**Six-legged walking robot with the proportions of a fruit fly**

**Who needs it and why**
- Our neuromechanics laboratory tests theories of how insects walk. It builds its own rigs and needs a walking copy of the fly that its staff can repair between trials.

**What it must copy**
- Scale 140:1. Segment lengths, within 2 mm: femur 80 mm in front, 100 mm elsewhere; tibia 78 and 98 mm; tarsus 70, 100 and 120 mm from front to hind.
- Driven motions, front legs: coxa swing, coxa twist, lift, femur roll, knee. Other legs: at least lift, femur roll and knee.
- Angle and load readable at every driven joint.

**Use**
- Tripod walking: steps of 75 mm or more, a cycle of 2.5 s or less.
- Trials of two minutes, then ten minutes' rest.
- Dry indoor floor, smooth and painted, 15 to 30 °C. Feet must grip it and be changeable by hand.

**Limits**
- 4.5 kg at most, including a 1 kg laboratory weight (53 mm diameter, 58 mm long) that stands for the fly's abdomen. It must shift fore and aft by 50 mm or more.
- Parks in a bay 650 × 650 mm and 300 mm high.

**Must work with**
- Our bench supply, 12 V and 40 A (480 W), and a laptop with USB, both by tether.
- A safety line from above, with a hook 12 mm thick.

**Safety and service**
- One hand-operated stop cuts all drives and stays off until reset.
- A broken leg comes off without dismantling the body.

**Volume, cost and maker**
- Two robots a year.
- €9,000 each for materials, bought parts and any tooling.
- The university workshop mills, turns, welds, folds sheet, works wood, prints in 3D and has an electronics bench. Outside firms cast, mould, cut gears and make circuit boards.

# The design

**What 4.5 kg does to three feet**

In a tripod gait one middle foot stands alone on its side. I plan footholds 205 mm from the middle plane for the middle legs, 160 mm in front and 120 mm behind. Sideways balance then gives the middle foot at most 160 / (160 + 205) = 0.44 of the weight: 0.44 × 44 N = 19.4 N. I design middle and hind feet for 21 N, and allow 32 N in front.

The middle lift axis lies 51 mm from the middle plane, so the foot's lever is 154 mm and the lift joint needs 19.4 N × 0.154 m = 3.0 N m. That figure sorts the drives.

**Twenty-two joints within the mass**

Five motions in each front leg and three in each other leg make 22. A smart servo holds motor, gears, encoder and controller, reports angle and load, and its case can serve as part of the leg. The two sizes that suit weigh 73 g (2.5 N m at stall) and 127 g (6 N m).

| Option | At the brief's limits | Result |
|---|---|---|
| Small servos throughout | Lift needs 3.0 N m, stall is 2.5 | Cannot stand on three feet |
| Large servos throughout | 16 × 54 g more: 4.9 kg | Too heavy |
| Five joints in every leg | 8 × 73 g more: 4.6 kg before brackets | Too heavy |
| Motors in the thorax, cords to the joints | The front knee's cord crosses four other joints | Motions couple, and cord friction blurs the load reading |
| Six large servos for lift, sixteen small | About 4.0 kg | Chosen |

**Hind servos that would collide**

The hind lift axes are 93 mm apart, and a large servo's tail reaches 48.1 mm behind its axis. Laid flat, the two tails would overlap by 3 mm. With the output ends tipped up 40°, each case reaches 46.2 mm inward and they just pass, 0.5 mm apart; if the scatter of the prints closes that gap, the axes must move out. The middle servos sit the same way. The lift axes also rise to the rear, by 11° in the middle and 38° behind, so wedge-shaped mounts join the servos to the deck, and left and right wedges are mirror images.

The thorax is a 6 mm deck with a hollow keel against the twist of the tripod. A ramp leads up to a saddle for the front legs. The abdomen is a separate open frame, so that the weight can slide along it.

**Forks where the load is, single horns elsewhere**

Lift joints and knees take the foot's force across their axes. Each has a fork, screwed to the servo's horn on one side and to a ball-bearing idler on the other. Coxa swing, coxa twist and femur roll hang on the horn alone, which saves mass but leaves the tilting load to the servo's own bearings. Whether they bear it must be worked out; if not, these joints need a second bearing.

The idler turns freely, so one fork plate carries all the drive torque. At the lift servo's stall, three M2.5 screws on an 11 mm radius take 6 N m / (3 × 11 mm) = 182 N each. In a 4.7 mm plate that is 15 MPa of bearing pressure, and at the knee's M2 screws 2.5 N m / (3 × 8 mm × 2 mm × 3 mm) = 17 MPa, against about 48 MPa for PA12. The holes are drilled to 2.6 and 2.1 mm after printing so that the screws fit closely.

| Axis | Needed, N m | Servo rated / stall, N m |
|---|---|---|
| Middle lift | 3.0 | 1.2 / 6 |
| Other lifts | 1.0 (estimate) | 1.2 / 6 |
| Hind femur roll | 1.8 (estimate) | 0.5 / 2.5 |
| Hind knee | 1.2 (estimate) | 0.5 / 2.5 |
| Other small servos | 0.7 (estimate) | 0.5 / 2.5 |

The estimates are for about 4.0 kg. Everything stays below stall, but several axes pass their continuous rating, so heat sets the length of a trial. Speed is ample: a front foot lifts by 60 mm within a swing of 0.8 s, which peaks at 60 × π / 0.8 = 236 mm/s. On a 150 mm lever that is 90°/s, and the small servo turns at 330°/s without load.

**Nylon for two robots a year**

There are eighteen different structural shapes. Moulds for two sets a year would break the cost aim. Milled aluminium needs many set-ups for the tilted faces, and at equal sections each 0.5 kg of nylon becomes 1.35 kg. Powder-printed PA12 needs no tooling and allows hollow links. It asks for an outlet for powder from each core, for brass inserts where screws are undone, and for drilling of the holes at the horns and at the large servos, so that their screws fit closely.

| Pieces | Material | Process |
|---|---|---|
| Thorax, abdomen, lifting eye, ballast clamp | PA12 | Powder printing |
| Middle and hind mounts, hip and coxa brackets | PA12 | Powder printing; holes at horns and large servos drilled |
| Trochanters, tibiae | PA12 | Powder printing, horn holes drilled |
| Front mounts, femora, tip cores | PA12 | Powder printing |
| Tip skins | Silicone | Moulded round the core |
| Distribution board | FR4, heavy copper | Two-layer circuit board |

Servos, idlers, bearings, screws, plugs, converter and breaker are bought.

**One tether, six fuses**

With all drives stalled, 16 × 1.4 A + 6 × 4.1 A = 47 A, more than the supply gives. A board on the thorax therefore feeds each leg through a slow 3 A fuse; its fuses and copper are not modelled. Together they pass 18 A, below the 25 A breaker in the tether. A slow fuse lets a short stall through, so the servos' torque limits must be set too. The breaker's button is the stop, and it latches until its lever is reset.

Each leg is one chain of three-wire leads, looped outside the joints. A USB converter on the floor links the chains to the laptop. The supply wires run down the abdomen's right edge, clear of the sliding weight, and are tied there.

**Building and mending**

1. Drill the holes at horns and large servos, mould the tips, melt in the inserts.
2. Build each limb from the trochanter outward, while the horn screws can be reached. A pin in each single horn allows one position only.
3. Fit the lift servos to their mounts or front brackets, push the limbs on and screw the forks.
4. Set each leg on its two pegs and screw it to the thorax.
5. Add abdomen, eye, board, weight and leads. Slide the weight until the robot balances, then clamp it.

A limb comes off with six screws and one plug. A middle or hind mount follows with three more screws and its plug on the board. Eye and board would shut these screws in, so both have 7.4 mm openings above them, as the abdomen has, and the board's sockets stand beside the openings.

The eye sits on round screw holes. In slots, a pull toward the head could slide it until its washers slipped through the openings. Between the openings 43.7 mm of its 5 mm base remain. At 4.5 kg the line pulls with 44 N on a lever of at most 44 mm. That makes 1.9 N m, or 11 MPa in bending, against about 48 MPa for PA12. The jerk of a slack line is still to be added.

**Check against the brief**

| Target | Verdict |
|---|---|
| Segment lengths within 2 mm | Met: femur 80 and 100.4 mm, tibia 77.8 and 97.9 mm, tarsus 69.6, 100 and 120 mm |
| Driven motions | Met: 22 joints |
| Angle and load readings | Angle met. Load to be tested: the small servos only estimate it from their motor output; if too coarse, they need current sensors |
| Step and cycle | To be tested: planned for 85 mm in 2.0 s |
| Two-minute trials | To be tested: several servos run above their continuous rating. First work out their heating at 30 °C, and fit larger ones where it is too much |
| Grip | To be tested |
| Feet changed by hand | Not shown: the tip unscrews on an M4 stud, but its skin can turn on the round core, which needs flats |
| 4.5 kg | About 4.0 kg by estimate; to be weighed |
| Parking bay, 650 × 650 × 300 mm | Met with bent legs: about 430 × 550 × 250 mm. With the middle legs as far out as their knees allow, it would span about 725 mm, so fold and tie them when unpowered |
| Weight shifts 50 mm | Met: 66 mm |
| 12 V, 480 W | Met: walking draws about 7.5 A by estimate, and the six fuses are rated at 18 A together, or 216 W |
| USB laptop | Met, through the converter |
| Hook, 12 mm | Met: 18 mm hole |
| Latching stop | Met: one button breaks the 12 V feed of all 22 drives |
| Leg removal | Met: six screws free a limb, and three more free a middle or hind mount, through openings in eye, abdomen and board; four from below free a front mount |
| Cost | Not costed. Printing without moulds, bought servos and shared left and right limbs serve it; the sum against €9,000 is due before release |

These weak spots stay open until the laboratory has answered on them. There are no brakes, so the body sinks when power is cut and the safety line should be on. The eye stands ahead of the centre of mass, so the robot hangs tail down; the eye must move back. There are no hard stops, and neighbouring legs can meet within their joint limits; the gait has to keep them apart, and the controller must refuse such poses. The front lift stops at 14°, where the roll servo comes close to the lift servo.

design.py (build123d, millimetres) builds the pieces and their assembly, and ends with product, the parts list, where each made piece names the folder of its shop programs. Its other words: bodies: what moves as one, the first standing still; joins: how the copies of a body hold; joints: a tree, each at 0 in the pose drawn; flexible: thin and springy; stops: copies that meet at the end of a range; cables: drawn only; order: each copy with the way it comes from, and how far; show: about six seconds of the product at work; beside: lies by the product; yearly: how many are made in a year; spec: the ratings, loads, sizes and flows of such a product; drives: what moves each axis; balances: it walks, flies, swims or balances. Part 1 of 2:

FILE: design.py
"""II: a fruit fly at 140:1 on 22 smart servos. The head points to -x, the left legs to -y."""

import math
from collections import defaultdict
from types import SimpleNamespace

from build123d import *


# ---------------------------------------------------------------- legs
COXA, TROCHANTER = 54.5, 27.97  # the coxa counts from the lower face of the ThC3 case
FEMUR = {"front": 80, "middle": 100.4, "hind": 100.4}
TIBIA = {"front": 77.84, "middle": 97.85, "hind": 97.85}
TARSUS = {"front": 69.6, "middle": 100, "hind": 120}  # from the bend to the end of the tip
TRF_TILT = 25  # the TrF axis rises from the trochanter line
TARSUS_BEND = 40
SIDES = {"left": 1, "right": -1}

# Leg roots: x, distance from the middle plane, z
ROOT = {"front": (-101, 77.5, 222), "middle": (-2, 51.05, 153), "hind": (69, 46.5, 146)}
FRONT_TILT = 2  # the ThC1 axes rise outward
ROOT_ROLL = {"middle": 11, "hind": 38}  # the CTr axes rise to the rear
ROOT_SLOPE = 40  # the middle and hind CTr servos point up and outward

# Standing pose; each CTr is then turned until its foot is on the floor
POSE = {
    "left front": {"ThC1": 11.5, "ThC3": 44, "TrF": -19, "FTi": -10},
    "left middle": {"TrF": -7, "FTi": 0.5},
    "left hind": {"TrF": 13, "FTi": -32},
    "right front": {"ThC1": 16, "ThC3": 45.5, "TrF": -19, "FTi": -4.5},
    "right middle": {"TrF": -9, "FTi": 1},
    "right hind": {"TrF": 12, "FTi": -19},
}
# Controller limits, from coxa plumb, trochanter level, leg plane upright and knee square. Neighbouring legs can meet inside them; the gait keeps them apart.
# The front CTr stops where the TrF servo still clears the CTr servo at every roll.
LIMITS = {
    "front": {"ThC1": (-20, 45), "ThC3": (0, 90), "CTr": (-70, 14), "TrF": (-60, 60), "FTi": (-43, 60)},
    "middle": {"CTr": (-60, 40), "TrF": (-60, 60), "FTi": (-52, 60)},
    "hind": {"CTr": (-60, 21), "TrF": (-60, 60), "FTi": (-52, 60)},
}

# ---------------------------------------------------------------- servos
# Origin on the output axis at half depth, horn toward +Z, tail toward -Y. flange, body, row and face are half sizes.
SMALL = SimpleNamespace(
    name="MX-28", width=35.6, length=50.6, depth=35.5, head=12, corner=4.5, flange=15, body=12, row=15, lugs=(5, -12, -29), tail_row=8.5,
    horn=22, face=21, disc=3, circle=16, thread=2, pitch=0.4, hub=8, bearing=(6, 10, 3), socket=-23, rated=0.5, stall=2.5, rpm=55)
LARGE = SimpleNamespace(
    name="MX-64", width=40.2, length=61.1, depth=41, head=13, corner=5.5, flange=17, body=14.3, row=17.3, lugs=(4, -18, -40), tail_row=11,
    horn=28, face=23.5, disc=3.7, circle=22, thread=2.5, pitch=0.45, hub=10, bearing=(8, 12, 3.5), socket=-29, rated=1.2, stall=6.0, rpm=63)
for size in (SMALL, LARGE):
    size.tail = size.length - size.head
    size.tail_lug = -size.tail + size.width / 2 - size.row
    size.body_end = -size.tail + size.width / 2 - size.body
LUG_HOLE, LUG_PLATE, LUG_RIB, NUT_POCKET, POCKET_WALL = 2.7, 2.2, 5, 5.1, 1.2
CASE_SCREW, CASE_SCREW_HEAD, CASE_SCREW_INSET = (2, 4), (3.6, 1.6), 2  # one in each corner of the back
LABEL_INSET, LABEL_DEPTH = 4, 0.2  # the sunk field on the back
HORN_GAP, HUB_HEIGHT, SHAFT, SHAFT_DEPTH = 0.25, 1.5, 6, 8
HORN_ANGLES = range(0, 360, 45)
RACE, RACE_FLANGE, RACE_PRESS = 0.8, 0.6, 0.01  # idler bearing: wall of the inner ring, flange and fit of the outer one
CAP_HEIGHT, IDLER_THREAD, BOSS_RECESS, BOSS_ROOT = 1, 7, 1.5, 4

# Molex Mini-SPOX 5264 plug in a 5267 or 5268 header, three poles
POLE = 2.5
SOCKET, SOCKET_CAVITY, SOCKET_KEY, PIN = (10, 4.9, 6), (8.6, 3.4, 5), 1.5, 0.7
SOCKET_MOUTH = -2  # along the servo's axis
PLUG_HEAD, PLUG_GRIP = (10, 3.9, 2.5), 0.04
WIRE, WIRE_BEND = 1.4, 7
# JST EHR-3 plug in the converter's B3B-EH-A header, three poles
EH_CAVITY, EH_HEAD, EH_KEY = (8.1, 3.1, 4.4), (9.5, 3.8, 2.1), (5, 2.3)

# ---------------------------------------------------------------- printed links
PLAY, LEAD_IN = 0.3, 0.5
FIT = 0.2  # a side, in channels; the screws draw the cheeks shut, with 1 to 2% of strain
FORK_FIT = 0  # line to line over horn and idler: a fork springs by what the print scatters, and its screws don't pull on the servo's bearings
FORK_RAMP = (2.5, 0.6)  # inside its mouth: length and depth
CHEEK, LUG_MARGIN = 3, 4  # a cheek lies on a servo flange and runs past its last screw
RELIEF, SLIT, LEDGE = 3.2, 0.8, 4  # the flange stops on a ledge; a slit beside it lets the cheek spring
NUT_ROOM = 6.4  # in the ledges, for the corners of the lug nuts
HORN_SCREW, HORN_GRIP, HORN_COUNTERBORE, HORN_WASHER = 6, 3, 5.4, (5, 0.3)  # the M2 horn screws have captive washers, to spare the nylon
FITTED_M2, FITTED_LUG = 2.1, 2.6  # drilled after printing, so that the screws carry the torque in shear
PILOT_DEPTH, INDEX_ANGLE, INDEX_PIN, INDEX_OUT = 2, 270, 5, 2.5  # a pin in the horn's marked hole lets a link go on at its zero only
PEG, PEG_HEIGHT = 4, 3  # two locate each mount, and the abdomen, on the thorax
PEG_SLOT = 1  # the second of each pair lies in a slot, this much longer than wide, which takes the scatter of the prints
HORN_SCREWS = (45, 135, 225, 315)
FORK_SCREWS = (-90, 0, 90)  # from the line of the link
FORK_BACK = 4  # a fork plate ends this far behind its axis

HIP_REACH, HIP_WEB = 26, 5  # from the ThC3 axis to the ThC1 horn
CRADLE_WEB = 7
CRADLE_ROWS = (3, -27)  # of screws and pegs
CRADLE_SCREWS = [(y, z) for y in CRADLE_ROWS for z in (-9, 9)]
COXA_WIDTH, COXA_PLATE, COXA_LIP = 32, 2.8, 0.8  # lip
TROCHANTER_PLATE, TROCHANTER_HALF, TROCHANTER_HEEL = 4.7, 15, 27
# The back of the bridge, and of the boss that backs the whole horn seat: along the TrF horn's face from its axis, and depth behind it
BRIDGE_BACK = [(7.5, 2), (4.3, 4.5), (-2.2, 7.6), (-11, 9.8)]
BOSS_BACK = [(11, 5.9), (5, 7.2), (0, 9.8), (-11, 9.8)]
BOSS_HALF, BOSS_CORNER, BRIDGE_LIP = 11.4, 5, 2.2  # the boss swings between the flanges of the CTr servo; the lip stands on both sides of the horn
FEMUR_BASE, FEMUR_WEB, FEMUR_WALL = 3.5, 4, 3
BEAM_ROOT, BEAM_WIDTH, BEAM_CROWN, BEAM_EDGE = (-15, 7), 24, 30, 2
SHIN, SHIN_CORE, SHIN_HEEL = 15, 8, 14
KNEE_HALF, KNEE_WAIST, KNEE_THROAT, KNEE_BRIDGE = 12, 8, 20, 7
KNEE_GUSSET, KNEE_BLEND = (4.5, 8), 3  # inside each cheek, as the one on the horn carries all the torque: width and height, and the radius at both ends
HOLLOW, HOLLOW_DEPTH, HOLLOW_PLACE = 200, 2.3, 56
SPUR, SPUR_HEIGHT, SPUR_HOLE, SPUR_PLACE = 5, 4, 2, 9  # the small boss and rib inside the bend
TIP, TIP_SKIN, TIP_GROOVE = 15, 2, (2.5, 2, 0.8)  # groove: height, width, depth
STUD_LENGTH, STUD_OUT = 12, 5.5

# ---------------------------------------------------------------- body
DECK_TOP, DECK, PLATE = 183, 6, 5
DECK_OUTLINE = [(-48, 37), (40, 46), (44, 51), (84, 51)]  # x, half width
SADDLE_HALF = 44
DECK_BEVEL = 2.5  # under the rear corners, clear of the raised hind forks
KEEL, KEEL_DEPTH, KEEL_WALL, RIB, RIB_Y, RIB_END = 30, 11, 3, 5, 31, -32
SEAM, SEAM_X = 0.6, -47  # the line across the foot of the ramp
DECK_HOLE, DECK_HOLE_AT, DECK_NOTCH_X = 2.5, (-38, 28), -54
MOUNT_SCREWS = [(-9, -25.5), (9, -25.5), (0, -15.5)]  # from the middle of a mount's top, and outward from its CTr axis
MOUNT_PEGS = [(-12, -17), (12, -17)]
MOUNT_RELIEF = 12  # the servo lies on the fixed rear cheek; the front one has all the play, and a slit so deep to spring on
MOUNT_GUSSET, MOUNT_GAP = 16, 1.6  # the cheeks run on to the third lug: their height over the CTr axis, and the gap between left and right
ABDOMEN_X, ABDOMEN_HALF = (44, 224), 51
WINDOW_X, WINDOW_HALF = (91, 215), 14
SLOT_X, SLOT_Y, SLOT = (92, 213), 36, 5.5
SPAR, SPAR_Y, SPAR_TAPER = 8, 24, 40  # under each arm, as deep as the deck
ABDOMEN_ROWS = (-44.5, 44.5)
ABDOMEN_SCREWS = [(x, y) for x in (52, 76) for y in ABDOMEN_ROWS]
ABDOMEN_PEGS = [(64, y) for y in ABDOMEN_ROWS]
EYE_BASE_X, EYE_BASE_HALF, EYE_SCREW_X, EYE_SCREW_Y = (-33, -5), 35, -23, 25
EYE_WIDTH, EYE_OUTER, EYE_HOLE, EYE_HEIGHT, EYE_FOOT = 11, 28, 18, 24, 20
BALLAST_X, BALLAST, BALLAST_LENGTH, BALLAST_BED = 185, 53, 58, 1.5  # it lies on the chamfered edges of the window
BALLAST_HEIGHT = math.sqrt((BALLAST / 2) ** 2 - (WINDOW_HALF + BALLAST_BED) ** 2)
CLAMP_WIDTH, CLAMP_WALL, CLAMP_FOOT, CLAMP_HALF, CLAMP_HOLE = 13, 6, 8, 42, 3
CLAMP_PINCH = 0.8  # under the feet, before the two screws draw them down
CLAMP_WASHER = (3.2, 9, 0.8)
CLEAR_LUG, CLEAR_M3, COARSE_M3, SINK_M3 = 2.9, 3.4, 3.6, 6.8

BOARD_X, BOARD_HALF, BOARD, BOARD_CORNER = (-4, 80), 37, 1.6, 2
BOARD_Z, BOARD_POST = DECK_TOP + PLATE + 3, 8  # it stands on four printed posts
BOARD_SCREWS = [(0.5, -33), (0.5, 33), (75.5, -29), (75.5, 29)]
BOARD_HOLE = 3.5  # wide, as two posts stand on the thorax and two on the abdomen
HEADER_X, HEADER_Y = {"front": 16, "middle": 34, "hind": 64}, 28  # beside the openings for the mount screws
DATA_HEADER = (2, -14)
TERMINAL_X, TERMINAL_PITCH, TERMINAL = 72, 5.08, (11.2, 20.32, 18)
TERMINAL_POLES = [(k - 1.5) * TERMINAL_PITCH for k in range(4)]
TERMINAL_ENTRY, SUPPLY_WIRE = 4.5, 3
TIE, TIE_HEAD, TIE_SPAN = (2.5, 1), (4.7, 5, 3.6), 2 * SUPPLY_WIRE  # the tether's strain relief, in a hole of its own outside the clamp's track
TIE_AT = (176, ABDOMEN_HALF - TIE_SPAN / 2)
HEADER_DRILL, TERMINAL_DRILL = 0.85, 1.3
CONVERTER, CONVERTER_AT, CONVERTER_TURN = (48, 18, 15), (166, 62), 61
# The tether's breaker and plug lie on the floor
STOP_BOX, STOP_AT, STOP_WELL, STOP_EAR = (74, 48, 36), (305, 160), (22, 14), (16, 8, 6.5)  # wells: size and floor; ears: size, thickness and hole
STOP_BUTTON, STOP_TRAVEL, STOP_LEVER = 14, 3, (26, 8, 5)
STOP_STUD, STOP_COLLAR = (6, 14), (13, 2)
RING, RING_NECK, RING_BARREL, RING_SLEEVE = (6.4, 12, 0.8), 11, (4, 4.8), (4.9, 10.5)
INLET, INLET_AT, INLET_POLE = (15.8, 8.4, 24), (96, 20), 3.6  # XT60

LOW = (Align.CENTER, Align.CENTER, Align.MIN)
HIGH = (Align.CENTER, Align.CENTER, Align.MAX)


# ================================================================ helpers
def polar(radius, angle):
    return radius * math.cos(math.radians(angle)), radius * math.sin(math.radians(angle))


def block(x, y, z):
    """A box between two values on each axis."""
    return Solid.make_box(*(abs(b - a) for a, b in (x, y, z)), Plane(origin=(min(x), min(y), min(z))))


def rod(diameter, start, end):
    start, end = Vector(start), Vector(end)
    return Solid.make_cylinder(diameter / 2, (end - start).length, Plane(start, z_dir=end - start))


def bore(diameter, depth, plane, lead_in=LEAD_IN):
    """A hole below a plane, with a chamfered mouth."""
    mouth = Solid.make_cone(diameter / 2, diameter / 2 + lead_in, lead_in, plane.offset(-lead_in))
    return Solid.make_cylinder(diameter / 2, depth, plane.offset(-depth)).fuse(mouth)


def outline(points, plane=Plane.XY, rounds=None):
    """A polygon on a plane; rounds gives a radius for some of its corners, by their number."""
    face = Face(Wire.make_polygon([(*p, 0) for p in points]))
    for k, radius in (rounds or {}).items():
        face = face.fillet_2d(radius, [face.vertices().sort_by_distance((*points[k], 0))[0]])
    return plane.from_local_coords(face)


def prism(points, plane, start, end, rounds=None):
    return Solid.extrude(outline(points, plane.offset(start), rounds), plane.z_dir * (end - start))


def mirrored(points):
    """Completes half an outline across its second coordinate."""
    return [*points, *[(u, -v) for u, v in reversed(points) if v]]


def facing(origin, z_dir, x_dir=None):
    return Plane(origin=origin, z_dir=z_dir, x_dir=x_dir)


def channel(s, web, length):
    """A U that grips the two flanges on a servo's +X side, in the servo's frame. web: x of its inner and outer face."""
    edge, seat, root = s.body + PLAY, s.width / 2, s.width / 2 + RELIEF
    ledge, inner, outer = s.flange - LEDGE, s.flange + FIT, s.flange + CHEEK
    section = [(web[0], ledge), (seat, ledge), (seat, inner - SLIT), (root, inner - SLIT), (root, inner),
               (edge + LEAD_IN, inner), (edge, inner + LEAD_IN), (edge, outer), (web[1], outer)]
    return prism(mirrored(section), Plane.XZ, -length[0], -length[1], rounds={4: 0.5, 8: 1.5, 9: 1.5, 13: 0.5})


def nut_rooms(s, lugs):
    return [rod(NUT_ROOM, (s.row, y, LUG_PLATE - PLAY - s.flange), (s.row, y, s.flange - LUG_PLATE + PLAY)) for y in lugs]


def lug_holes(s, lugs):
    return [*nut_rooms(s, lugs), *[rod(CLEAR_LUG, (s.row, y, -s.face), (s.row, y, s.face)) for y in lugs]]


def drilled(diameter, depth, plane, spots):
    """Holes below a plane: diameter, start and end of each."""
    return [(diameter, plane.from_local_coords((*at, 0)), plane.from_local_coords((*at, -depth))) for at in spots]


def drilled_pair(diameter, wall, outer, plane, spots):
    """The same through two cheeks, each from its outer face."""
    return [(diameter, plane.from_local_coords((*at, way * outer)), plane.from_local_coords((*at, way * (outer - wall)))) for way in (-1, 1) for at in spots]


def horn_holes(plane, depth):
    """For the four screws of a small horn, and for its index pin."""
    return [*drilled(FITTED_M2, HORN_GRIP, plane, [polar(SMALL.circle / 2, angle) for angle in HORN_SCREWS]), *drilled(FITTED_M2, depth, plane, [polar(SMALL.circle / 2, INDEX_ANGLE)])]


def horn_seat(plane, depth):
    """The pilot for a small horn that bears on a plane, and the counterbores for its four screws."""
    counterbores = drilled(HORN_COUNTERBORE, depth, plane.offset(-HORN_GRIP), [polar(SMALL.circle / 2, angle) for angle in HORN_SCREWS])
    return [bore(SMALL.hub + PLAY, PILOT_DEPTH, plane), *[rod(*hole) for hole in counterbores]]


def peg(plane):
    """A locating peg on a face, with a chamfered tip."""
    section = [(0, 0), (PEG / 2, 0), (PEG / 2, PEG_HEIGHT - LEAD_IN), (PEG / 2 - LEAD_IN, PEG_HEIGHT), (0, PEG_HEIGHT)]
    return plane.location * Solid.revolve(outline(section, Plane.XZ), 360, Axis.Z)


def peg_holes(spots, z_dir):
    """For a pair of pegs: a round hole, and a slot that points at it."""
    first, second = map(Vector, spots)
    along, width, depth, lead_in = (second - first).normalized(), PEG + PLAY, PEG_HEIGHT + LEAD_IN, 0.3
    holes = [bore(width, depth, facing(at, z_dir), lead_in) for at in (first, second - along * PEG_SLOT / 2, second + along * PEG_SLOT / 2)]
    section = mirrored([(0, width / 2 + lead_in), (-lead_in, width / 2), (-depth, width / 2)])
    return [*holes, prism(section, facing(second, along, z_dir), -PEG_SLOT / 2, PEG_SLOT / 2)]


def countersunk_hole(plane, depth):
    """For an M3 screw of ISO 10642."""
    return bore(COARSE_M3, depth, plane, (SINK_M3 - COARSE_M3) / 2)


def horn_pocket(plane, lip):
    """The recess for a small horn in a lip that stands above its seat."""
    return bore(SMALL.horn + 2 * PLAY, lip, plane.offset(lip), 0.3)


def hub_notch(s, plane, reach):
    """The open notch by which a fork slides over horn hub and idler cap, and stops on them. The link runs along the plane's x."""
    half = (s.hub + PLAY) / 2
    points = mirrored([(0, half), (1 - FORK_BACK, half), (-FORK_BACK - 1, half + 2)])
    return prism(points, plane, -reach, reach).fuse(Solid.make_cylinder(half, 2 * reach, plane.offset(-reach)))


# ================================================================ frames
def on_side(x_dir, z_dir):
    return Plane(origin=(0, 0, 0), x_dir=x_dir, z_dir=z_dir).location


TRF_SEAT = Pos(TROCHANTER, 0, 0) * Rot(0, -TRF_TILT, 0)  # in the trochanter's frame
TRF_SERVO = Pos(SMALL.face, 0, 0) * on_side((0, -1, 0), (-1, 0, 0))  # in the femur's frame: horn inward, tail down
TAIL_UP = on_side((1, 0, 0), (0, 1, 0))  # a servo on a leg's Y axis
ROOT_SERVO = Rot(0, -ROOT_SLOPE, 0) * on_side((0, 0, 1), (0, 1, 0))  # a middle or hind CTr servo; its +X side faces the mount


def root_frame(kind, side):
    """X outward, Z up, Y to the rear on the left and to the front on the right."""
    x, y, z = ROOT[kind]
    if kind == "front":
        return Pos(x, -side * y, z) * Rot(0, 0, -90 * side) * Rot(0, -FRONT_TILT, 0)
    return Pos(x, -side * y, z) * Rot(0, -ROOT_ROLL[kind], 0) * Rot(0, 0, -90 * side)


def thc1_servo(side):
    return root_frame("front", side) * Pos(-HIP_REACH - SMALL.face, 0, 0) * on_side((0, 0, side), (1, 0, 0))


def cradle_frame(side):
    """The ThC1 servo's frame, turned so that +X is down on both sides."""
    return thc1_servo(side) * Rot(0, 90 + 90 * side, 0)


def bend_frame(kind):
    return Pos(0, 0, -TIBIA[kind]) * Rot(0, -TARSUS_BEND, 0)


def leg_frames(kind, side, angle):
    f = SimpleNamespace(root=root_frame(kind, side))
    f.coxa = f.root
    if kind == "front":
        f.hip = f.root * Rot(side * angle["ThC1"], 0, 0)
        f.swivel = f.hip * Rot(0, 0, -side * angle["ThC3"])
        f.coxa = f.swivel * Pos(0, 0, -SMALL.depth / 2 - COXA)
    f.trochanter = f.coxa * Rot(0, -angle["CTr"], 0)
    f.seat = f.trochanter * TRF_SEAT
    f.femur = f.seat * Rot(side * angle["TrF"], 0, 0)
    f.knee = f.femur * Pos(FEMUR[kind], 0, 0)
    f.tibia = f.knee * Rot(0, -angle["FTi"], 0)
    f.tip = f.tibia * bend_frame(kind) * Pos(0, 0, TIP - TARSUS[kind]) * Rot(180, 0, 0)
    return f


def standing(kind, side, angle):
    """The pose with the CTr angle at which the tip touches the floor."""
    low, high = LIMITS[kind]["CTr"]
    for _ in range(24):
        angle = {**angle, "CTr": (low + high) / 2}
        lifted = (leg_frames(kind, side, angle).tip * Pos(0, 0, TIP / 2)).position.Z > TIP / 2
        low, high = (low, angle["CTr"]) if lifted else (angle["CTr"], high)
    return angle


def on_mount(kind, side, spots):
    """x and y of screws or pegs, where a leg mount meets the deck."""
    x, y, z = ROOT[kind]
    middle = x - (DECK_TOP - DECK - z) * math.tan(math.radians(ROOT_ROLL[kind]))
    return [(middle + along, -side * (y + out)) for along, out in spots]


CRADLE_FACE = SMALL.width / 2 + PLAY + CRADLE_WEB
SIDE_SPAN = (SMALL.lugs[0] + LUG_MARGIN, SMALL.lugs[2] - LUG_MARGIN)
UP, DOWN = (0, 0, 1), (0, 0, -1)


# ================================================================ printed pieces
def make_thorax():
    underside = DECK_TOP - DECK
    seat = cradle_frame(1)
    edge, rise = (seat * Pos(CRADLE_FACE, 0, 0)).position, math.tan(math.radians(FRONT_TILT))
    saddle_x = [ROOT["front"][0] - y for y in SIDE_SPAN]
    middle, rim = edge.Z + edge.Y * rise, edge.Z + (edge.Y + SADDLE_HALF) * rise
    drop = DECK / math.cos(math.radians(FRONT_TILT))
    saddle = [(-SADDLE_HALF, rim), (0, middle), (SADDLE_HALF, rim), (SADDLE_HALF, rim - drop), (0, middle - drop), (-SADDLE_HALF, rim - drop)]
    neck_x, neck_half = DECK_OUTLINE[0]
    neck = [(-neck_half, DECK_TOP), (0, DECK_TOP), (neck_half, DECK_TOP), (neck_half, underside), (0, underside), (-neck_half, underside)]
    with BuildPart() as thorax:
        # deck, and the ramp up to the saddle of the front legs
        add(prism(mirrored(DECK_OUTLINE), Plane.XY, underside, DECK_TOP, rounds={3: 3, 4: 3}))
        add(prism(saddle, Plane.YZ, *saddle_x))
        loft([outline(saddle, Plane.YZ.offset(saddle_x[1])), outline(neck, Plane.YZ.offset(neck_x))], ruled=True)
        # box keel against the twist of the tripod, and two ribs
        for y, width, end in ((0, KEEL, DECK_OUTLINE[-1][0] - 4), (-RIB_Y, RIB, RIB_END), (RIB_Y, RIB, RIB_END)):
            profile = [(saddle_x[0] + 3, middle - 2), (saddle_x[1], middle - 2), (neck_x, DECK_TOP - 3), (end, DECK_TOP - 3), (end, underside - 2),
                       (end - KEEL_DEPTH, underside - KEEL_DEPTH), (saddle_x[1] + 8, underside - KEEL_DEPTH), (saddle_x[0] + 3, middle - drop - 2)]
            add(prism(profile, Plane.XZ, y - width / 2, y + width / 2))
        # the keel's core, open to the rear
        floor, rear = underside - KEEL_DEPTH + KEEL_WALL, DECK_OUTLINE[-1][0]
        core = [(saddle_x[0] + 14, middle - drop), (saddle_x[1], middle - drop), (neck_x, underside), (rear, underside), (rear, floor), (saddle_x[1] + 9, floor)]
        add(prism(core, Plane.XZ, KEEL_WALL - KEEL / 2, KEEL / 2 - KEEL_WALL), mode=Mode.SUBTRACT)
        for side in SIDES.values():
            (start, half), (end, _) = DECK_OUTLINE[-2:]
            add(prism([(side * (half - DECK_BEVEL), underside), (side * half, underside), (side * half, underside + DECK_BEVEL)], Plane.YZ, start, end), mode=Mode.SUBTRACT)
            # screws and pegs of the three legs
            add([cradle_frame(side) * countersunk_hole(facing((CRADLE_FACE + DECK, y, z), (1, 0, 0)), DECK + 1) for y, z in CRADLE_SCREWS], mode=Mode.SUBTRACT)
            add([cradle_frame(side) * hole for hole in peg_holes([(CRADLE_FACE, y, 0) for y in CRADLE_ROWS], (-1, 0, 0))], mode=Mode.SUBTRACT)
            for kind in ROOT_ROLL:
                add([countersunk_hole(facing((*at, DECK_TOP), UP), DECK) for at in on_mount(kind, side, MOUNT_SCREWS)], mode=Mode.SUBTRACT)
                add(peg_holes([(*at, underside) for at in on_mount(kind, side, MOUNT_PEGS)], DOWN), mode=Mode.SUBTRACT)
            # small hole and edge notch beside the ramp
            add(rod(DECK_HOLE, (DECK_HOLE_AT[0], side * DECK_HOLE_AT[1], DECK_TOP - DECK / 2), (DECK_HOLE_AT[0], side * DECK_HOLE_AT[1], DECK_TOP)), mode=Mode.SUBTRACT)
            notch = neck_half + (SADDLE_HALF - neck_half) * (DECK_NOTCH_X - neck_x) / (saddle_x[1] - neck_x)
            add(rod(DECK_HOLE, (DECK_NOTCH_X, side * notch, underside), (DECK_NOTCH_X, side * notch, rim)), mode=Mode.SUBTRACT)
        add(block((SEAM_X, SEAM_X + SEAM), (-SADDLE_HALF, SADDLE_HALF), (DECK_TOP - SEAM / 2, DECK_TOP)), mode=Mode.SUBTRACT)
        add(peg_holes([(*at, DECK_TOP) for at in ABDOMEN_PEGS], UP), mode=Mode.SUBTRACT)
        # the board's front posts, and the seats of the M3 heat-set inserts
        add([rod(BOARD_POST, (*at, DECK_TOP), (*at, BOARD_Z)) for at in BOARD_SCREWS[:2]])
        add([bore(4, DECK, facing(at, UP), 0.3) for at in DECK_INSERTS], mode=Mode.SUBTRACT)
    return thorax.part


EYE_SCREWS = [(EYE_SCREW_X, -EYE_SCREW_Y), (EYE_SCREW_X, EYE_SCREW_Y)]
DECK_INSERTS = [*[(*at, DECK_TOP) for at in ABDOMEN_SCREWS + EYE_SCREWS], *[(*at, BOARD_Z) for at in BOARD_SCREWS[:2]]]


def make_abdomen():
    with BuildPart() as abdomen:
        with BuildSketch():
            with Locations((sum(ABDOMEN_X) / 2, 0)):
                RectangleRounded(ABDOMEN_X[1] - ABDOMEN_X[0], 2 * ABDOMEN_HALF, 1.5)
            with Locations((sum(WINDOW_X) / 2, 0)):
                Rectangle(WINDOW_X[1] - WINDOW_X[0], 2 * WINDOW_HALF, mode=Mode.SUBTRACT)
            with Locations((sum(SLOT_X) / 2, -SLOT_Y), (sum(SLOT_X) / 2, SLOT_Y)):
                SlotOverall(SLOT_X[1] - SLOT_X[0], SLOT, mode=Mode.SUBTRACT)
            with Locations(*ABDOMEN_SCREWS):
                Circle(COARSE_M3 / 2, mode=Mode.SUBTRACT)
            with Locations((TIE_AT[0], ABDOMEN_HALF - TIE_SPAN)):
                Rectangle(TIE[0] + 2 * PLAY, TIE[1] + 2 * PLAY, align=(Align.CENTER, Align.MAX), mode=Mode.SUBTRACT)
            # the screws of the hind legs come out through these
            with Locations(*[at for side in SIDES.values() for at in on_mount("hind", side, MOUNT_SCREWS[1:])]):
                Circle(SINK_M3 / 2 + PLAY, mode=Mode.SUBTRACT)
        extrude(amount=PLATE)
        start, end = DECK_OUTLINE[-1][0] + PLAY, WINDOW_X[1]
        for y in (-SPAR_Y, SPAR_Y):
            add(prism([(start, 0), (start, -DECK), (end - SPAR_TAPER, -DECK), (end, 0)], Plane.XZ, y - SPAR / 2, y + SPAR / 2))
        add([peg(facing((*at, 0), DOWN)) for at in ABDOMEN_PEGS])
        # the board's rear posts, with their insert seats
        add([rod(BOARD_POST, (*at, PLATE), (*at, BOARD_Z - DECK_TOP)) for at in BOARD_SCREWS[2:]])
        add([bore(4, DECK, facing((*at, BOARD_Z - DECK_TOP), UP), 0.3) for at in BOARD_SCREWS[2:]], mode=Mode.SUBTRACT)
        # the ballast's bed
        add(rod(BALLAST, (WINDOW_X[0], 0, PLATE + BALLAST_HEIGHT), (WINDOW_X[1], 0, PLATE + BALLAST_HEIGHT)), mode=Mode.SUBTRACT)
    return abdomen.part


def make_lifting_eye():
    centre = PLATE + EYE_HEIGHT
    with BuildPart() as eye:
        with BuildSketch():
            with Locations((sum(EYE_BASE_X) / 2, 0)):
                RectangleRounded(EYE_BASE_X[1] - EYE_BASE_X[0], 2 * EYE_BASE_HALF, 1.5)
            # round holes, so that the eye can't slide until its washers meet the openings
            with Locations(*EYE_SCREWS):
                Circle(COARSE_M3 / 2, mode=Mode.SUBTRACT)
            # the screws of the middle legs come out through these
            with Locations(*[at for side in SIDES.values() for at in on_mount("middle", side, MOUNT_SCREWS[::2])]):
                Circle(SINK_M3 / 2 + PLAY, mode=Mode.SUBTRACT)
        extrude(amount=PLATE)
        with BuildSketch(Plane.YZ.offset(EYE_BASE_X[1])):
            with BuildLine():
                ThreePointArc((EYE_OUTER / 2, centre), (0, centre + EYE_OUTER / 2), (-EYE_OUTER / 2, centre))
                for way in (-1, 1):
                    TangentArc((way * EYE_OUTER / 2, centre), (way * EYE_FOOT, PLATE), tangent=(0, -1))
                Line((-EYE_FOOT, PLATE), (EYE_FOOT, PLATE))
            make_face()
            with Locations((0, centre)):
                Circle(EYE_HOLE / 2, mode=Mode.SUBTRACT)
        extrude(amount=EYE_WIDTH, dir=(-1, 0, 0))
    return eye.part


def make_ballast_clamp():
    """A strap that two screws draw down through the slots until its feet seat. Strap and abdomen spring, and keep the weight pressed into its bed."""
    outer = BALLAST / 2 + CLAMP_WALL
    with BuildPart() as clamp:
        with BuildSketch(Plane.YZ):
            with Locations((0, BALLAST_HEIGHT)):
                Circle(outer)
            Rectangle(2 * outer, BALLAST_HEIGHT, align=(Align.CENTER, Align.MIN))
            with Locations((0, CLAMP_PINCH)):
                Rectangle(2 * CLAMP_HALF, CLAMP_FOOT, align=(Align.CENTER, Align.MIN))
                Rectangle(2 * outer, outer, align=(Align.CENTER, Align.MAX), mode=Mode.SUBTRACT)
        extrude(amount=CLAMP_WIDTH / 2, both=True)
        add([bore(BALLAST, CLAMP_WIDTH, facing((way * CLAMP_WIDTH / 2, 0, BALLAST_HEIGHT), (way, 0, 0))) for way in (-1, 1)], mode=Mode.SUBTRACT)
        # the legs flare, to go over the weight
        legs = [(BALLAST_HEIGHT, BALLAST / 2), (0, BALLAST / 2 + LEAD_IN)]
        add(prism([(y, z) for z, y in mirrored(legs)], Plane.YZ, -CLAMP_WIDTH, CLAMP_WIDTH), mode=Mode.SUBTRACT)
        add(rod(CLAMP_HOLE, (0, 0, BALLAST_HEIGHT), (0, 0, BALLAST_HEIGHT + outer)), mode=Mode.SUBTRACT)
        with Locations(*[(0, y, CLAMP_PINCH + CLAMP_FOOT) for y in (-SLOT_Y, SLOT_Y)]):
            Hole(CLEAR_M3 / 2, CLAMP_FOOT)
    return clamp.part


def mount_frame(kind):
    """The left leg's frame, seen from its mount."""
    x, y, z = ROOT[kind]
    return Pos(-x, y, -z) * root_frame(kind, 1)


def mount_holes(kind, side):
    left = drilled_pair(FITTED_LUG, CHEEK, LARGE.flange + CHEEK, Plane(mount_frame(kind) * ROOT_SERVO), [(LARGE.row, y) for y in LARGE.lugs])
    return [(diameter, *[Vector(p.X, side * p.Y, p.Z) for p in ends]) for diameter, *ends in left]


def leg_mount(kind, side):
    """A wedge between the deck and a middle or hind CTr servo, with its origin on that servo's axis. The case lies on the wedge; two cheeks take all three lugs."""
    def on_servo(across, along):
        p = (ROOT_SERVO * Pos(across, along, 0)).position
        return p.X, p.Z

    x, y, z = ROOT[kind]
    leg, top = mount_frame(kind), DECK_TOP - DECK - z
    edge, seat, sprung, outer = LARGE.body + PLAY, LARGE.width / 2, LARGE.flange + 2 * FIT, LARGE.flange + CHEEK
    head, waist, tail = LARGE.lugs[0] + LUG_MARGIN, LARGE.lugs[1] - LUG_MARGIN, LARGE.lugs[2] - LUG_MARGIN
    a, b = on_servo(seat, head), on_servo(seat, waist)
    cheek = [a, on_servo(edge, head), on_servo(edge, tail), on_servo(seat, tail), (b[0], MOUNT_GUSSET)]
    with BuildPart() as mount:
        add(leg * prism([a, b, (b[0], 3 * top), (a[0], 3 * top)], Plane.XZ, -outer, outer))
        for way, inner in ((-1, sprung), (1, LARGE.flange)):
            add(leg * prism(cheek, Plane.XZ, -way * inner, -way * outer))
            lead_in = [(edge - LEAD_IN, way * (inner + 2 * LEAD_IN)), (edge + LEAD_IN, way * inner), (edge - LEAD_IN, way * inner)]
            add(leg * ROOT_SERVO * prism(lead_in, Plane.XZ, -LARGE.head, LARGE.tail), mode=Mode.SUBTRACT)
        slit = [(edge, -sprung), (seat + MOUNT_RELIEF, -sprung), (seat + MOUNT_RELIEF, SLIT - sprung), (edge, SLIT - sprung)]
        add(leg * ROOT_SERVO * prism(slit, Plane.XZ, -LARGE.length, LARGE.tail, rounds={1: 0.5}), mode=Mode.SUBTRACT)
        split(bisect_by=Plane.XY.offset(top), keep=Keep.BOTTOM)
        split(bisect_by=facing((0, y - MOUNT_GAP / 2, 0), (0, 1, 0)), keep=Keep.BOTTOM)
        add([leg * ROOT_SERVO * room for room in nut_rooms(LARGE, LARGE.lugs[:2])], mode=Mode.SUBTRACT)
        add([rod(*hole) for hole in mount_holes(kind, 1)], mode=Mode.SUBTRACT)
        add([bore(4, 7.5, facing((u - x, v + y, top), UP), 0.3) for u, v in on_mount(kind, 1, MOUNT_SCREWS)], mode=Mode.SUBTRACT)
        add([peg(facing((u - x, v + y, top), UP)) for u, v in on_mount(kind, 1, MOUNT_PEGS)])
        if side < 0:
            mirror(about=Plane.XZ, mode=Mode.REPLACE)
    return mount.part


def make_left_middle_mount():
    return leg_mount("middle", 1)


def make_right_middle_mount():
    return leg_mount("middle", -1)


def make_left_hind_mount():
    return leg_mount("hind", 1)


def make_right_hind_mount():
    return leg_mount("hind", -1)


def make_front_mount():
    """The cradle under a ThC1 servo, in that servo's frame."""
    with BuildPart() as cradle:
        add(channel(SMALL, (SMALL.width / 2 + PLAY, CRADLE_FACE), SIDE_SPAN))
        add(lug_holes(SMALL, SMALL.lugs[::2]), mode=Mode.SUBTRACT)
        add([bore(4, RELIEF + CRADLE_WEB, facing((CRADLE_FACE, y, z), (1, 0, 0)), 0.3) for y, z in CRADLE_SCREWS], mode=Mode.SUBTRACT)
        add([peg(facing((CRADLE_FACE, y, 0), (1, 0, 0))) for y in CRADLE_ROWS])
    return cradle.part


HIP_SEAT = facing((HIP_REACH, 0, 0), (1, 0, 0), (0, 1, 0))
HIP_HOLES = horn_holes(HIP_SEAT, HIP_WEB)


def make_hip_bracket():
    """From the ThC1 horn to the side of the ThC3 servo, in the frame of the latter."""
    with BuildPart() as hip:
        add(channel(SMALL, (HIP_REACH - HIP_WEB, HIP_REACH), (SMALL.horn / 2, SIDE_SPAN[1])))
        add(lug_holes(SMALL, SMALL.lugs[::2]), mode=Mode.SUBTRACT)
        add(horn_seat(HIP_SEAT, HIP_WEB), mode=Mode.SUBTRACT)
        add([rod(*hole) for hole in HIP_HOLES], mode=Mode.SUBTRACT)
    return hip.part


COXA_AXIS = SMALL.face - SMALL.depth / 2 - COXA
COXA_PAD = LARGE.body_end - COXA_AXIS  # the tail of the case lies on it
COXA_HOLES = horn_holes(Plane.XY, COXA_PAD) + drilled_pair(FITTED_LUG, CHEEK, LARGE.flange + CHEEK, Plane.XZ, [(x, COXA_AXIS - LARGE.tail_lug) for x in (-LARGE.tail_row, LARGE.tail_row)])


def make_coxa_bracket():
    """From the ThC3 horn, at z = 0, down to the tail lugs of the front CTr servo. The thin plate beside the pad lets the cheeks spring."""
    inner, outer, pad, end = LARGE.flange + FIT, LARGE.flange + CHEEK, LARGE.flange - LUG_RIB - PLAY, PLAY - COXA_PAD
    section = [(-COXA_PAD, pad - LEAD_IN), (LEAD_IN - COXA_PAD, pad), (-COXA_PLATE, pad), (-COXA_PLATE, inner),
               (end + LEAD_IN, inner), (end, inner + LEAD_IN), (end, outer), (COXA_LIP, outer)]
    with BuildPart() as coxa:
        add(prism(mirrored(section), facing((0, 0, 0), (-1, 0, 0), UP), -COXA_WIDTH / 2, COXA_WIDTH / 2, rounds={7: 1.5, 8: 1.5}))
        add([rod(*hole) for hole in COXA_HOLES], mode=Mode.SUBTRACT)
        add([*horn_seat(Plane.XY, COXA_PAD), horn_pocket(Plane.XY, COXA_LIP)], mode=Mode.SUBTRACT)
    return coxa.part


BRIDGE_SEAT, (BRIDGE_FOOT, BRIDGE_DEPTH) = Plane(TRF_SEAT * on_side((0, 1, 0), (1, 0, 0))), BRIDGE_BACK[-1]
TROCHANTER_HOLES = horn_holes(BRIDGE_SEAT, BRIDGE_DEPTH) + drilled_pair(FITTED_LUG, TROCHANTER_PLATE, LARGE.face + TROCHANTER_PLATE, Plane.XZ, [polar(LARGE.circle / 2, angle) for angle in FORK_SCREWS])


def make_trochanter():
    """A fork on the CTr servo whose tilted bridge carries the TrF horn."""
    def on_seat(along, depth=0):
        p = (TRF_SEAT * Pos(-depth, 0, along)).position
        return p.X, p.Z

    inner, outer, (cosine, sine) = LARGE.face + FORK_FIT, LARGE.face + TROCHANTER_PLATE, polar(1, TRF_TILT)
    plate = [(-FORK_BACK, -TROCHANTER_HALF), (TROCHANTER_HEEL, -TROCHANTER_HALF), on_seat(BRIDGE_FOOT, -BRIDGE_LIP),
             on_seat((TROCHANTER_HALF - BRIDGE_LIP * sine) / cosine, -BRIDGE_LIP), (-FORK_BACK, TROCHANTER_HALF)]
    bridge = [on_seat(BRIDGE_BACK[0][0], -BRIDGE_LIP), *[on_seat(*p) for p in BRIDGE_BACK], on_seat(BRIDGE_FOOT, -BRIDGE_LIP)]
    boss = [on_seat(BOSS_BACK[0][0]), *[on_seat(*p) for p in BOSS_BACK], on_seat(BRIDGE_FOOT)]
    boss_face = [(y, z) for z, y in mirrored([(BRIDGE_FOOT, BOSS_HALF), (BOSS_BACK[0][0], BOSS_HALF)])]
    with BuildPart() as trochanter:
        add(prism(boss, Plane.XZ, -BOSS_HALF, BOSS_HALF))
        add(prism(boss_face, BRIDGE_SEAT, -BRIDGE_DEPTH, 0, rounds={1: BOSS_CORNER, 2: BOSS_CORNER}), mode=Mode.INTERSECT)
        add(prism(bridge, Plane.XZ, -inner, inner))
        for way in (-1, 1):
            add(prism(plate, Plane.XZ, way * inner, way * outer, rounds={0: 3, 3: 8, 4: 3}))
        add([*horn_seat(BRIDGE_SEAT, BRIDGE_DEPTH), horn_pocket(BRIDGE_SEAT, BRIDGE_LIP)], mode=Mode.SUBTRACT)
        add(hub_notch(LARGE, Plane.XZ, outer), mode=Mode.SUBTRACT)
        add([rod(*hole) for hole in TROCHANTER_HOLES], mode=Mode.SUBTRACT)
        add(fork_lead_in(LARGE, Plane.XY), mode=Mode.SUBTRACT)
    return trochanter.part


def fork_lead_in(s, plane):
    """A ramp inside each cheek, curved like the rim of the horn that springs it open. The link runs along the plane's x, the axis along its y."""
    (length, depth), rim = FORK_RAMP, s.horn / 2
    centre = length - FORK_BACK - math.sqrt(rim ** 2 - ((s.hub + PLAY) / 2) ** 2)
    return [plane.location * Solid.make_cone(rim, rim - length, depth, facing((centre, way * (s.face + FORK_FIT), 0), (0, way, 0))) for way in (-1, 1)]


FEMUR_FOOT = SMALL.face + SMALL.flange
FEMUR_FACE = FEMUR_FOOT + CHEEK + FEMUR_BASE


def femur(length):
    """From the back flange of the TrF servo up to the side of the knee servo. X runs from the TrF horn to the knee."""
    def section(x, low, high, crown, wall=0, lean=1):
        points = [(wall - BEAM_WIDTH / 2, low + wall * lean), (BEAM_WIDTH / 2 - wall, low + wall * lean), (crown / 2 - wall, high - wall * lean), (wall - crown / 2, high - wall * lean)]
        return outline(points, Plane.YZ.offset(x), dict.fromkeys(range(4), BEAM_EDGE))

    half, inner = SMALL.width / 2, SMALL.width / 2 + RELIEF
    span = (SMALL.lugs[1] + LUG_MARGIN, SMALL.lugs[2] - LUG_MARGIN)
    web, knee = length - inner - FEMUR_WEB, Pos(length, 0, 0) * TAIL_UP * Rot(0, 180, 0)
    root, crest = (FEMUR_FACE, *BEAM_ROOT, BEAM_WIDTH), (web, -span[0], -span[1], BEAM_CROWN)
    lean = math.hypot(1, (crest[1] - root[1]) / (web - FEMUR_FACE))
    low, high = SMALL.lugs[1] - LUG_MARGIN, SMALL.head
    base = [(-half, low), (half, low), (half, high - SMALL.corner), (half - SMALL.corner, high), (SMALL.corner - half, high), (-half, high - SMALL.corner)]
    with BuildPart() as link:
        add(prism(base, Plane.YZ, FEMUR_FOOT, FEMUR_FACE, rounds={0: 2, 1: 2}))
        add(block((FEMUR_FOOT, FEMUR_FOOT + CHEEK), (-SMALL.body - PLAY, SMALL.body + PLAY), (low, high)), mode=Mode.SUBTRACT)
        loft([section(*root), section(*crest)], ruled=True)
        add(knee * channel(SMALL, (inner, inner + FEMUR_WEB), span))
        # the core opens toward the knee servo
        loft([section(*root, FEMUR_WALL, lean), section(*crest, FEMUR_WALL, lean)], ruled=True, mode=Mode.SUBTRACT)
        extrude(section(*crest, FEMUR_WALL, lean), FEMUR_WEB, dir=(1, 0, 0), mode=Mode.SUBTRACT)
        add([knee * hole for hole in lug_holes(SMALL, SMALL.lugs[1:])], mode=Mode.SUBTRACT)
        add([rod(CLEAR_LUG, (FEMUR_FOOT, y, z), (FEMUR_FACE, y, z)) for y in (-SMALL.row, SMALL.row) for z in SMALL.lugs[:2]], mode=Mode.SUBTRACT)
        # pilot on the TrF servo's idler boss
        add(bore(SMALL.bearing[0] + PLAY, FEMUR_BASE, facing((FEMUR_FOOT + CHEEK, 0, 0), (-1, 0, 0)), 0.8), mode=Mode.SUBTRACT)
    return link.part


def make_long_femur():
    return femur(FEMUR["middle"])


def make_short_femur():
    return femur(FEMUR["front"])


KNEE_OUTER = SMALL.face + FORK_FIT + HORN_GRIP
KNEE_HOLES = drilled_pair(FITTED_M2, HORN_GRIP, KNEE_OUTER, Plane.XZ, [polar(SMALL.circle / 2, angle - 90) for angle in FORK_SCREWS])


def tibia(kind):
    """Knee fork, square shin and a tarsus that blends from square to round, in one piece. The shin runs down from the knee axis."""
    def on_tarsus(across, along):
        p = (bend * Pos(across, 0, -along)).position
        return p.X, p.Z

    bend, half = bend_frame(kind), SHIN / 2
    inner, outer, bottom = SMALL.face + FORK_FIT, KNEE_OUTER, -KNEE_THROAT - KNEE_BRIDGE
    mitre, start, end = half * math.tan(math.radians(TARSUS_BEND / 2)), SHIN / 3, TARSUS[kind] - TIP
    plate = [(z, x) for x, z in mirrored([(FORK_BACK, KNEE_HALF), (-KNEE_WAIST, KNEE_HALF), (-KNEE_THROAT, half), (bottom, half)])]
    yoke = [(y, z) for z, y in mirrored([(FORK_BACK, outer), (-KNEE_THROAT, outer), (bottom, outer - KNEE_BRIDGE)])]
    throat = [(y, z) for z, y in mirrored([(FORK_BACK, inner), (KNEE_GUSSET[1] - KNEE_THROAT, inner), (-KNEE_THROAT, inner - KNEE_GUSSET[0])])]
    shin = [(half, bottom), (half, mitre - TIBIA[kind]), on_tarsus(half, start), on_tarsus(-half, start), (-half, -mitre - TIBIA[kind]), (-half, bottom)]
    square = Wire.make_polygon([(*polar(half * math.sqrt(2), angle), -start) for angle in HORN_SCREWS])
    circle = Wire([Edge.make_three_point_arc(*[(*polar(TIP / 2, angle + turn), -end) for turn in (0, 45, 90)]) for angle in HORN_SCREWS])
    down = facing((0, 0, 0), (0, 1, 0), (0, 0, -1))
    with BuildPart() as link:
        add(prism(plate, Plane.XZ, -outer, outer, rounds={0: 2, 7: 2}))
        add(prism(yoke, Plane.YZ, -KNEE_HALF, KNEE_HALF), mode=Mode.INTERSECT)
        add(prism(throat, Plane.YZ, -KNEE_HALF, KNEE_HALF, rounds=dict.fromkeys(range(1, 5), KNEE_BLEND)), mode=Mode.SUBTRACT)
        add(prism(shin, Plane.XZ, -half, half, rounds={4: SHIN_HEEL}))
        add(bend * Solid.make_loft([square, circle], ruled=True))
        # spur inside the bend
        add(bend * rod(SPUR, (0, 0, -SPUR_PLACE), (half + SPUR_HEIGHT, 0, -SPUR_PLACE)))
        add(prism([(0, SHIN / 2 - TIBIA[kind]), (half, SHIN * 0.6 - TIBIA[kind]), on_tarsus(half + SPUR_HEIGHT - 0.5, SPUR_PLACE - 1), on_tarsus(0, SPUR_PLACE - 1)], Plane.XZ, -1.5, 1.5))
        add(bend * rod(SPUR_HOLE, (half, 0, -SPUR_PLACE), (SHIN, 0, -SPUR_PLACE)), mode=Mode.SUBTRACT)
        add(block((-SHIN_CORE / 2, SHIN_CORE / 2), (-SHIN_CORE / 2, SHIN_CORE / 2), (SHIN - (HOLLOW_PLACE if kind == "front" else TIBIA[kind]), -KNEE_THROAT)), mode=Mode.SUBTRACT)
        if kind == "front":
            with Locations((HOLLOW_DEPTH - half - HOLLOW / 2, 0, -HOLLOW_PLACE)):
                Cylinder(HOLLOW / 2, 2 * SHIN, rotation=(90, 0, 0), mode=Mode.SUBTRACT)
        add(hub_notch(SMALL, down, outer), mode=Mode.SUBTRACT)
        add(fork_lead_in(SMALL, facing((0, 0, 0), (1, 0, 0), (0, 0, -1))), mode=Mode.SUBTRACT)
        add([rod(*hole) for hole in KNEE_HOLES], mode=Mode.SUBTRACT)
        # seat of the M4 heat-set insert, of the slim kind with a 5 mm body
        add(bend * bore(5, 7.5, facing((0, 0, -end), (0, 0, -1)), 0.3), mode=Mode.SUBTRACT)
    return link.part


def make_front_tibia():
    return tibia("front")


def make_middle_tibia():
    return tibia("middle")


def make_hind_tibia():
    return tibia("hind")


def dome(radius, groove=None):
    """Half the section of a tip or of its core, standing on z = 0."""
    with BuildSketch(Plane.XZ) as section:
        Rectangle(radius, TIP / 2, align=(Align.MIN, Align.MIN))
        with Locations((0, TIP / 2)):
            Circle(radius)
        Rectangle(radius, TIP, align=(Align.MIN, Align.MIN), mode=Mode.INTERSECT)
        if groove:
            with Locations((radius, groove[0])):
                Rectangle(groove[2], groove[1], align=(Align.MAX, Align.MIN), mode=Mode.SUBTRACT)
    return section.sketch


def make_tip_core():
    section = dome(TIP / 2 - TIP_SKIN, TIP_GROOVE)
    with BuildPart() as core:
        revolve(section, Axis.Z)
        add(bore(5, STUD_LENGTH - STUD_OUT + 1, facing((0, 0, 0), (0, 0, -1)), 0.3), mode=Mode.SUBTRACT)
    return core.part


def make_tip_skin():
    """Soft silicone, cast round the core and keyed in its groove."""
    outside, inside = dome(TIP / 2), dome(TIP / 2 - TIP_SKIN, TIP_GROOVE)
    with BuildPart() as skin:
        revolve(outside, Axis.Z)
        revolve(inside, Axis.Z, mode=Mode.SUBTRACT)
    return skin.part


HEADERS = {f"{hand} {kind}": (x, -side * HEADER_Y, 90 - 90 * side) for hand, side in SIDES.items() for kind, x in HEADER_X.items()}  # x, y, turn
HEADERS["converter"] = (*DATA_HEADER, 90)


def make_distribution_board():
    with BuildPart() as board:
        with BuildSketch():
            with Locations((sum(BOARD_X) / 2, 0)):
                RectangleRounded(BOARD_X[1] - BOARD_X[0], 2 * BOARD_HALF, BOARD_CORNER)
            with Locations(*BOARD_SCREWS):
                Circle(BOARD_HOLE / 2, mode=Mode.SUBTRACT)
            # the screws of the middle and hind legs come out through these
            with Locations(*[at for side in SIDES.values() for at in on_mount("middle", side, MOUNT_SCREWS[1:]) + on_mount("hind", side, MOUNT_SCREWS)]):
                Circle(SINK_M3 / 2 + PLAY, mode=Mode.SUBTRACT)
            with Locations(*[Pos(x, y) * Rot(0, 0, turn) for x, y, turn in HEADERS.values()]):
                with GridLocations(POLE, 0, 3, 1):
                    Circle(HEADER_DRILL / 2, mode=Mode.SUBTRACT)
            with Locations(*[(TERMINAL_X, y) for y in TERMINAL_POLES]):
                Circle(TERMINAL_DRILL / 2, mode=Mode.SUBTRACT)
        extrude(amount=BOARD)
    return board.part


# ================================================================ bought pieces
def lug_places(s):
    """x, y and the way out of each nut pocket."""
    return [(way * s.row, y, 90 - 90 * way) for way in (-1, 1) for y in s.lugs] + [(way * s.tail_row, s.tail_lug, -90) for way in (-1, 1)]


def case_screw_places(s):
    return [(way * (s.body - CASE_SCREW_INSET), y) for way in (-1, 1) for y in (s.head - CASE_SCREW_INSET, s.body_end + CASE_SCREW_INSET)]

def servo_case(s):
    """Three-part case with two lug flanges. Motor, gears, encoder and controller lie inside."""
    half, top = s.width / 2, s.depth / 2
    flange = [(x, y) for y, x in mirrored([(s.head, half - s.corner), (s.head - s.corner, half), (s.corner - s.tail, half), (-s.tail, half - s.corner)])]
    with BuildPart() as case:
        with BuildSketch():
            with Locations((0, (s.head + s.body_end) / 2)):
                RectangleRounded(2 * s.body, s.head - s.body_end, 1.5)
        extrude(amount=top, both=True)
        chamfer([edge for k in (0, -1) for edge in case.faces().sort_by(Axis.Z)[k].edges()], 0.8)
        for way in (-1, 1):
            add(prism(flange, Plane.XY, way * (s.flange - LUG_RIB), way * s.flange))
        # between the nut pockets the flanges are thin
        wall, thin = NUT_POCKET / 2 + POCKET_WALL, (LUG_PLATE - s.flange, s.flange - LUG_PLATE)
        add([block((way * s.body, way * half), (a - wall, b + wall), thin) for way in (-1, 1) for a, b in zip(s.lugs, s.lugs[1:])], mode=Mode.SUBTRACT)
        add(block((wall - s.tail_row, s.tail_row - wall), (-s.tail, s.body_end), thin), mode=Mode.SUBTRACT)
        for x, y, turn in lug_places(s):
            add(rod(LUG_HOLE, (x, y, -top), (x, y, top)), mode=Mode.SUBTRACT)
            add(Pos(x, y) * Rot(0, 0, turn) * block((s.body - s.row, 6), (-NUT_POCKET / 2, NUT_POCKET / 2), thin), mode=Mode.SUBTRACT)
        for way in (-1, 1):
            # shroud behind each socket, seams of the case, and slots in the tail
            add(block((way * s.body, way * (s.body + SOCKET[1])), (s.socket - SOCKET[0] / 2, s.socket + SOCKET[0] / 2), (LUG_RIB + 1 - s.flange, SOCKET_MOUTH - SOCKET[2])))
            add(block((-half, half), (s.head - 0.3, s.head), (way * 6, way * 6.4)), mode=Mode.SUBTRACT)
            add(block((way * (s.body - 0.3), way * s.body), (s.socket + SOCKET[0], s.head), (6, 6.4)), mode=Mode.SUBTRACT)
            add(block((way * 2, way * 5), (s.body_end, s.body_end + 1.5), (-4.5, 4.5)), mode=Mode.SUBTRACT)
        # the case screws lie in notches of the back
        for at in case_screw_places(s):
            add(rod(CASE_SCREW_HEAD[0] + 1, (*at, -top), (*at, -s.flange)), mode=Mode.SUBTRACT)
            add(rod(CASE_SCREW[0], (*at, -s.flange), (*at, CASE_SCREW[1] - s.flange)), mode=Mode.SUBTRACT)
        add(block((LABEL_INSET - s.body, s.body - LABEL_INSET), (s.body_end + LABEL_INSET + 1, -s.horn / 2 - LABEL_INSET), (-top, LABEL_DEPTH - top)), mode=Mode.SUBTRACT)
        add(block((-1.5, 1.5), (-12, -9), (-top, 0.5 - top)), mode=Mode.SUBTRACT)  # status lamp
        add(rod(SHAFT + 0.05, (0, 0, top - SHAFT_DEPTH), (0, 0, top)), mode=Mode.SUBTRACT)
        # room for horn and idler, and the recess round the idler boss
        for way in (-1, 1):
            add(rod(s.horn + 2 * HORN_GAP, (0, 0, way * (s.face - s.disc - HORN_GAP)), (0, 0, way * s.face)), mode=Mode.SUBTRACT)
        add(rod(s.bearing[1] + 3, (0, 0, -top), (0, 0, BOSS_RECESS - top)), mode=Mode.SUBTRACT)
        add(rod(s.bearing[0], (0, 0, -top), (0, 0, BOSS_RECESS + BOSS_ROOT - top)), mode=Mode.SUBTRACT)
    return case.part


def make_case_screw():
    diameter, height = CASE_SCREW_HEAD
    with BuildPart() as screw:
        Cylinder(diameter / 2, height, align=LOW)
        chamfer(screw.edges().sort_by(Axis.Z)[-1], 0.4)
        Cylinder(CASE_SCREW[0] / 2, CASE_SCREW[1], align=HIGH)
        with Locations(*[Pos(0, 0, height) * Rot(0, 0, turn) for turn in (0, 90)]):
            Box(2.2, 0.5, 1, align=HIGH, mode=Mode.SUBTRACT)
    return screw.part


def servo_boss(s):
    """The brass boss in the back of the case, which carries the idler bearing."""
    floor = BOSS_RECESS - s.depth / 2
    with BuildPart() as boss:
        add(rod(s.bearing[0] + 2 * RACE, (0, 0, floor), (0, 0, s.bearing[2] - s.face)))
        add(rod(s.bearing[0], (0, 0, floor + BOSS_ROOT), (0, 0, 0.2 - s.face)))
        add(rod(3, (0, 0, -s.face), (0, 0, IDLER_THREAD - s.face)), mode=Mode.SUBTRACT)
    return boss.part


def tapped_disc(s):
    with BuildSketch() as disc:
        Circle(s.horn / 2)
        with Locations(*[polar(s.circle / 2, angle) for angle in HORN_ANGLES]):
            Circle(s.thread / 2, mode=Mode.SUBTRACT)
    return disc.sketch


def horn_threads(s):
    return [{"male": False, "d": s.thread, "pitch": s.pitch, "from": [*polar(s.circle / 2, angle), s.face], "to": [*polar(s.circle / 2, angle), s.face - s.disc]} for angle in HORN_ANGLES]


def servo_horn(s):
    """Output shaft with its horn and centre screw."""
    top, disc = s.depth / 2, tapped_disc(s)
    with BuildPart() as horn:
        extrude(Pos(0, 0, s.face) * disc, -s.disc)
        add(rod(SHAFT, (0, 0, top - SHAFT_DEPTH + 0.05), (0, 0, s.face)))
        add(rod(s.hub, (0, 0, s.face), (0, 0, s.face + HUB_HEIGHT)))
        chamfer(horn.edges().sort_by(Axis.Z)[-1], 0.4)
        with BuildSketch(Plane.XY.offset(s.face + HUB_HEIGHT)):
            RegularPolygon(1, 6, major_radius=False)
        extrude(amount=-1.5, mode=Mode.SUBTRACT)
    return horn.part


def idler_disc(s):  # drawn on the horn's side and turned over
    disc = tapped_disc(s)
    with BuildPart() as idler:
        extrude(Pos(0, 0, s.face) * disc, -s.disc)
        Cylinder((s.bearing[1] - RACE_PRESS) / 2, 3 * s.face, mode=Mode.SUBTRACT)
        add(rod(s.bearing[1] + 2 * RACE_FLANGE + 0.1, (0, 0, 0), (0, 0, s.face - s.bearing[2] + RACE_FLANGE)), mode=Mode.SUBTRACT)
    return idler.part


def ring(inside, outside, height):
    with BuildPart() as part:
        Cylinder(outside / 2, height, align=LOW)
        Cylinder(inside / 2, height, align=LOW, mode=Mode.SUBTRACT)
    return part.part


def inner_ring(s):
    return ring(s.bearing[0], s.bearing[0] + 2 * RACE, s.bearing[2])


def outer_ring(s):
    """Flanged, with its balls and shields."""
    inside, outside, width = s.bearing
    with BuildPart() as race:
        Cylinder(outside / 2, width, align=LOW)
        Cylinder(outside / 2 + RACE_FLANGE, RACE_FLANGE, align=LOW)
        Cylinder(inside / 2 + RACE + 0.025, width, align=LOW, mode=Mode.SUBTRACT)
    return race.part


def idler_cap(s):
    with BuildPart() as cap:
        Cylinder(s.bearing[0] / 2 + RACE - 0.1, CAP_HEIGHT, align=LOW)
        with Locations((0, 0, 0.2)):
            Cylinder(s.hub / 2, CAP_HEIGHT - 0.2, align=LOW)
        Hole(1.6, 2 * CAP_HEIGHT)
    return cap.part


def socket_cavity(grip=0):
    """The room for a plug's nose and its key, below z = 0."""
    x, y, z = SOCKET_CAVITY[0] + grip, SOCKET_CAVITY[1] + grip, SOCKET_CAVITY[2]
    return block((-x / 2, x / 2), (-y / 2, y / 2), (-z, 0)).fuse(block((-SOCKET_KEY / 2, SOCKET_KEY / 2), (0, SOCKET[1] / 2), (-z, 0)))


def bus_socket(tails):
    with BuildPart() as socket:
        Box(*SOCKET, align=HIGH)
        add(socket_cavity(), mode=Mode.SUBTRACT)
        add([rod(PIN, (k * POLE, 0, -SOCKET[2] - tails), (k * POLE, 0, -1.5)) for k in (-1, 0, 1)])
    return socket.part


def make_servo_socket():
    return bus_socket(0)


def make_board_header():
    return bus_socket(3.2)


def make_bus_plug():
    with BuildPart() as plug:
        Box(*PLUG_HEAD, align=LOW)
        add(socket_cavity(PLUG_GRIP))
        add([rod(PIN, (k * POLE, 0, -SOCKET_CAVITY[2]), (k * POLE, 0, -1)) for k in (-1, 0, 1)], mode=Mode.SUBTRACT)
    return plug.part


def make_terminal_block():
    """Phoenix MKDS 3/4-5.08, with its pins trimmed after soldering; the wires enter from +x."""
    depth, width, height = TERMINAL
    side = [(-depth / 2, 0), (depth / 2, 0), (depth / 2, height - 5), (depth / 2 - 2, height), (1.5 - depth / 2, height), (-depth / 2, height - 4)]
    with BuildPart() as terminal:
        add(prism(side, Plane.XZ, -width / 2, width / 2))
        for y in TERMINAL_POLES:
            add(rod(1.1, (0, y, -3.4), (0, y, 0)))
            add(block((-1, depth / 2), (y - 1.7, y + 1.7), (TERMINAL_ENTRY - 1.8, TERMINAL_ENTRY + 1.8)), mode=Mode.SUBTRACT)
            add(block((-depth / 2, 0.8 - depth / 2), (y - 0.8, y + 0.8), (2, height - 5)), mode=Mode.SUBTRACT)
            add(rod(3.8, (-0.2, y, height - 2), (-0.2, y, height)), mode=Mode.SUBTRACT)
            add(block((-1.7, 1.3), (y - 0.3, y + 0.3), (height - 2.8, height - 2)), mode=Mode.SUBTRACT)
    return terminal.part


CONVERTER_PORT = Pos(7 - CONVERTER[0] / 2, 0, CONVERTER[2]) * Rot(0, 0, 90)
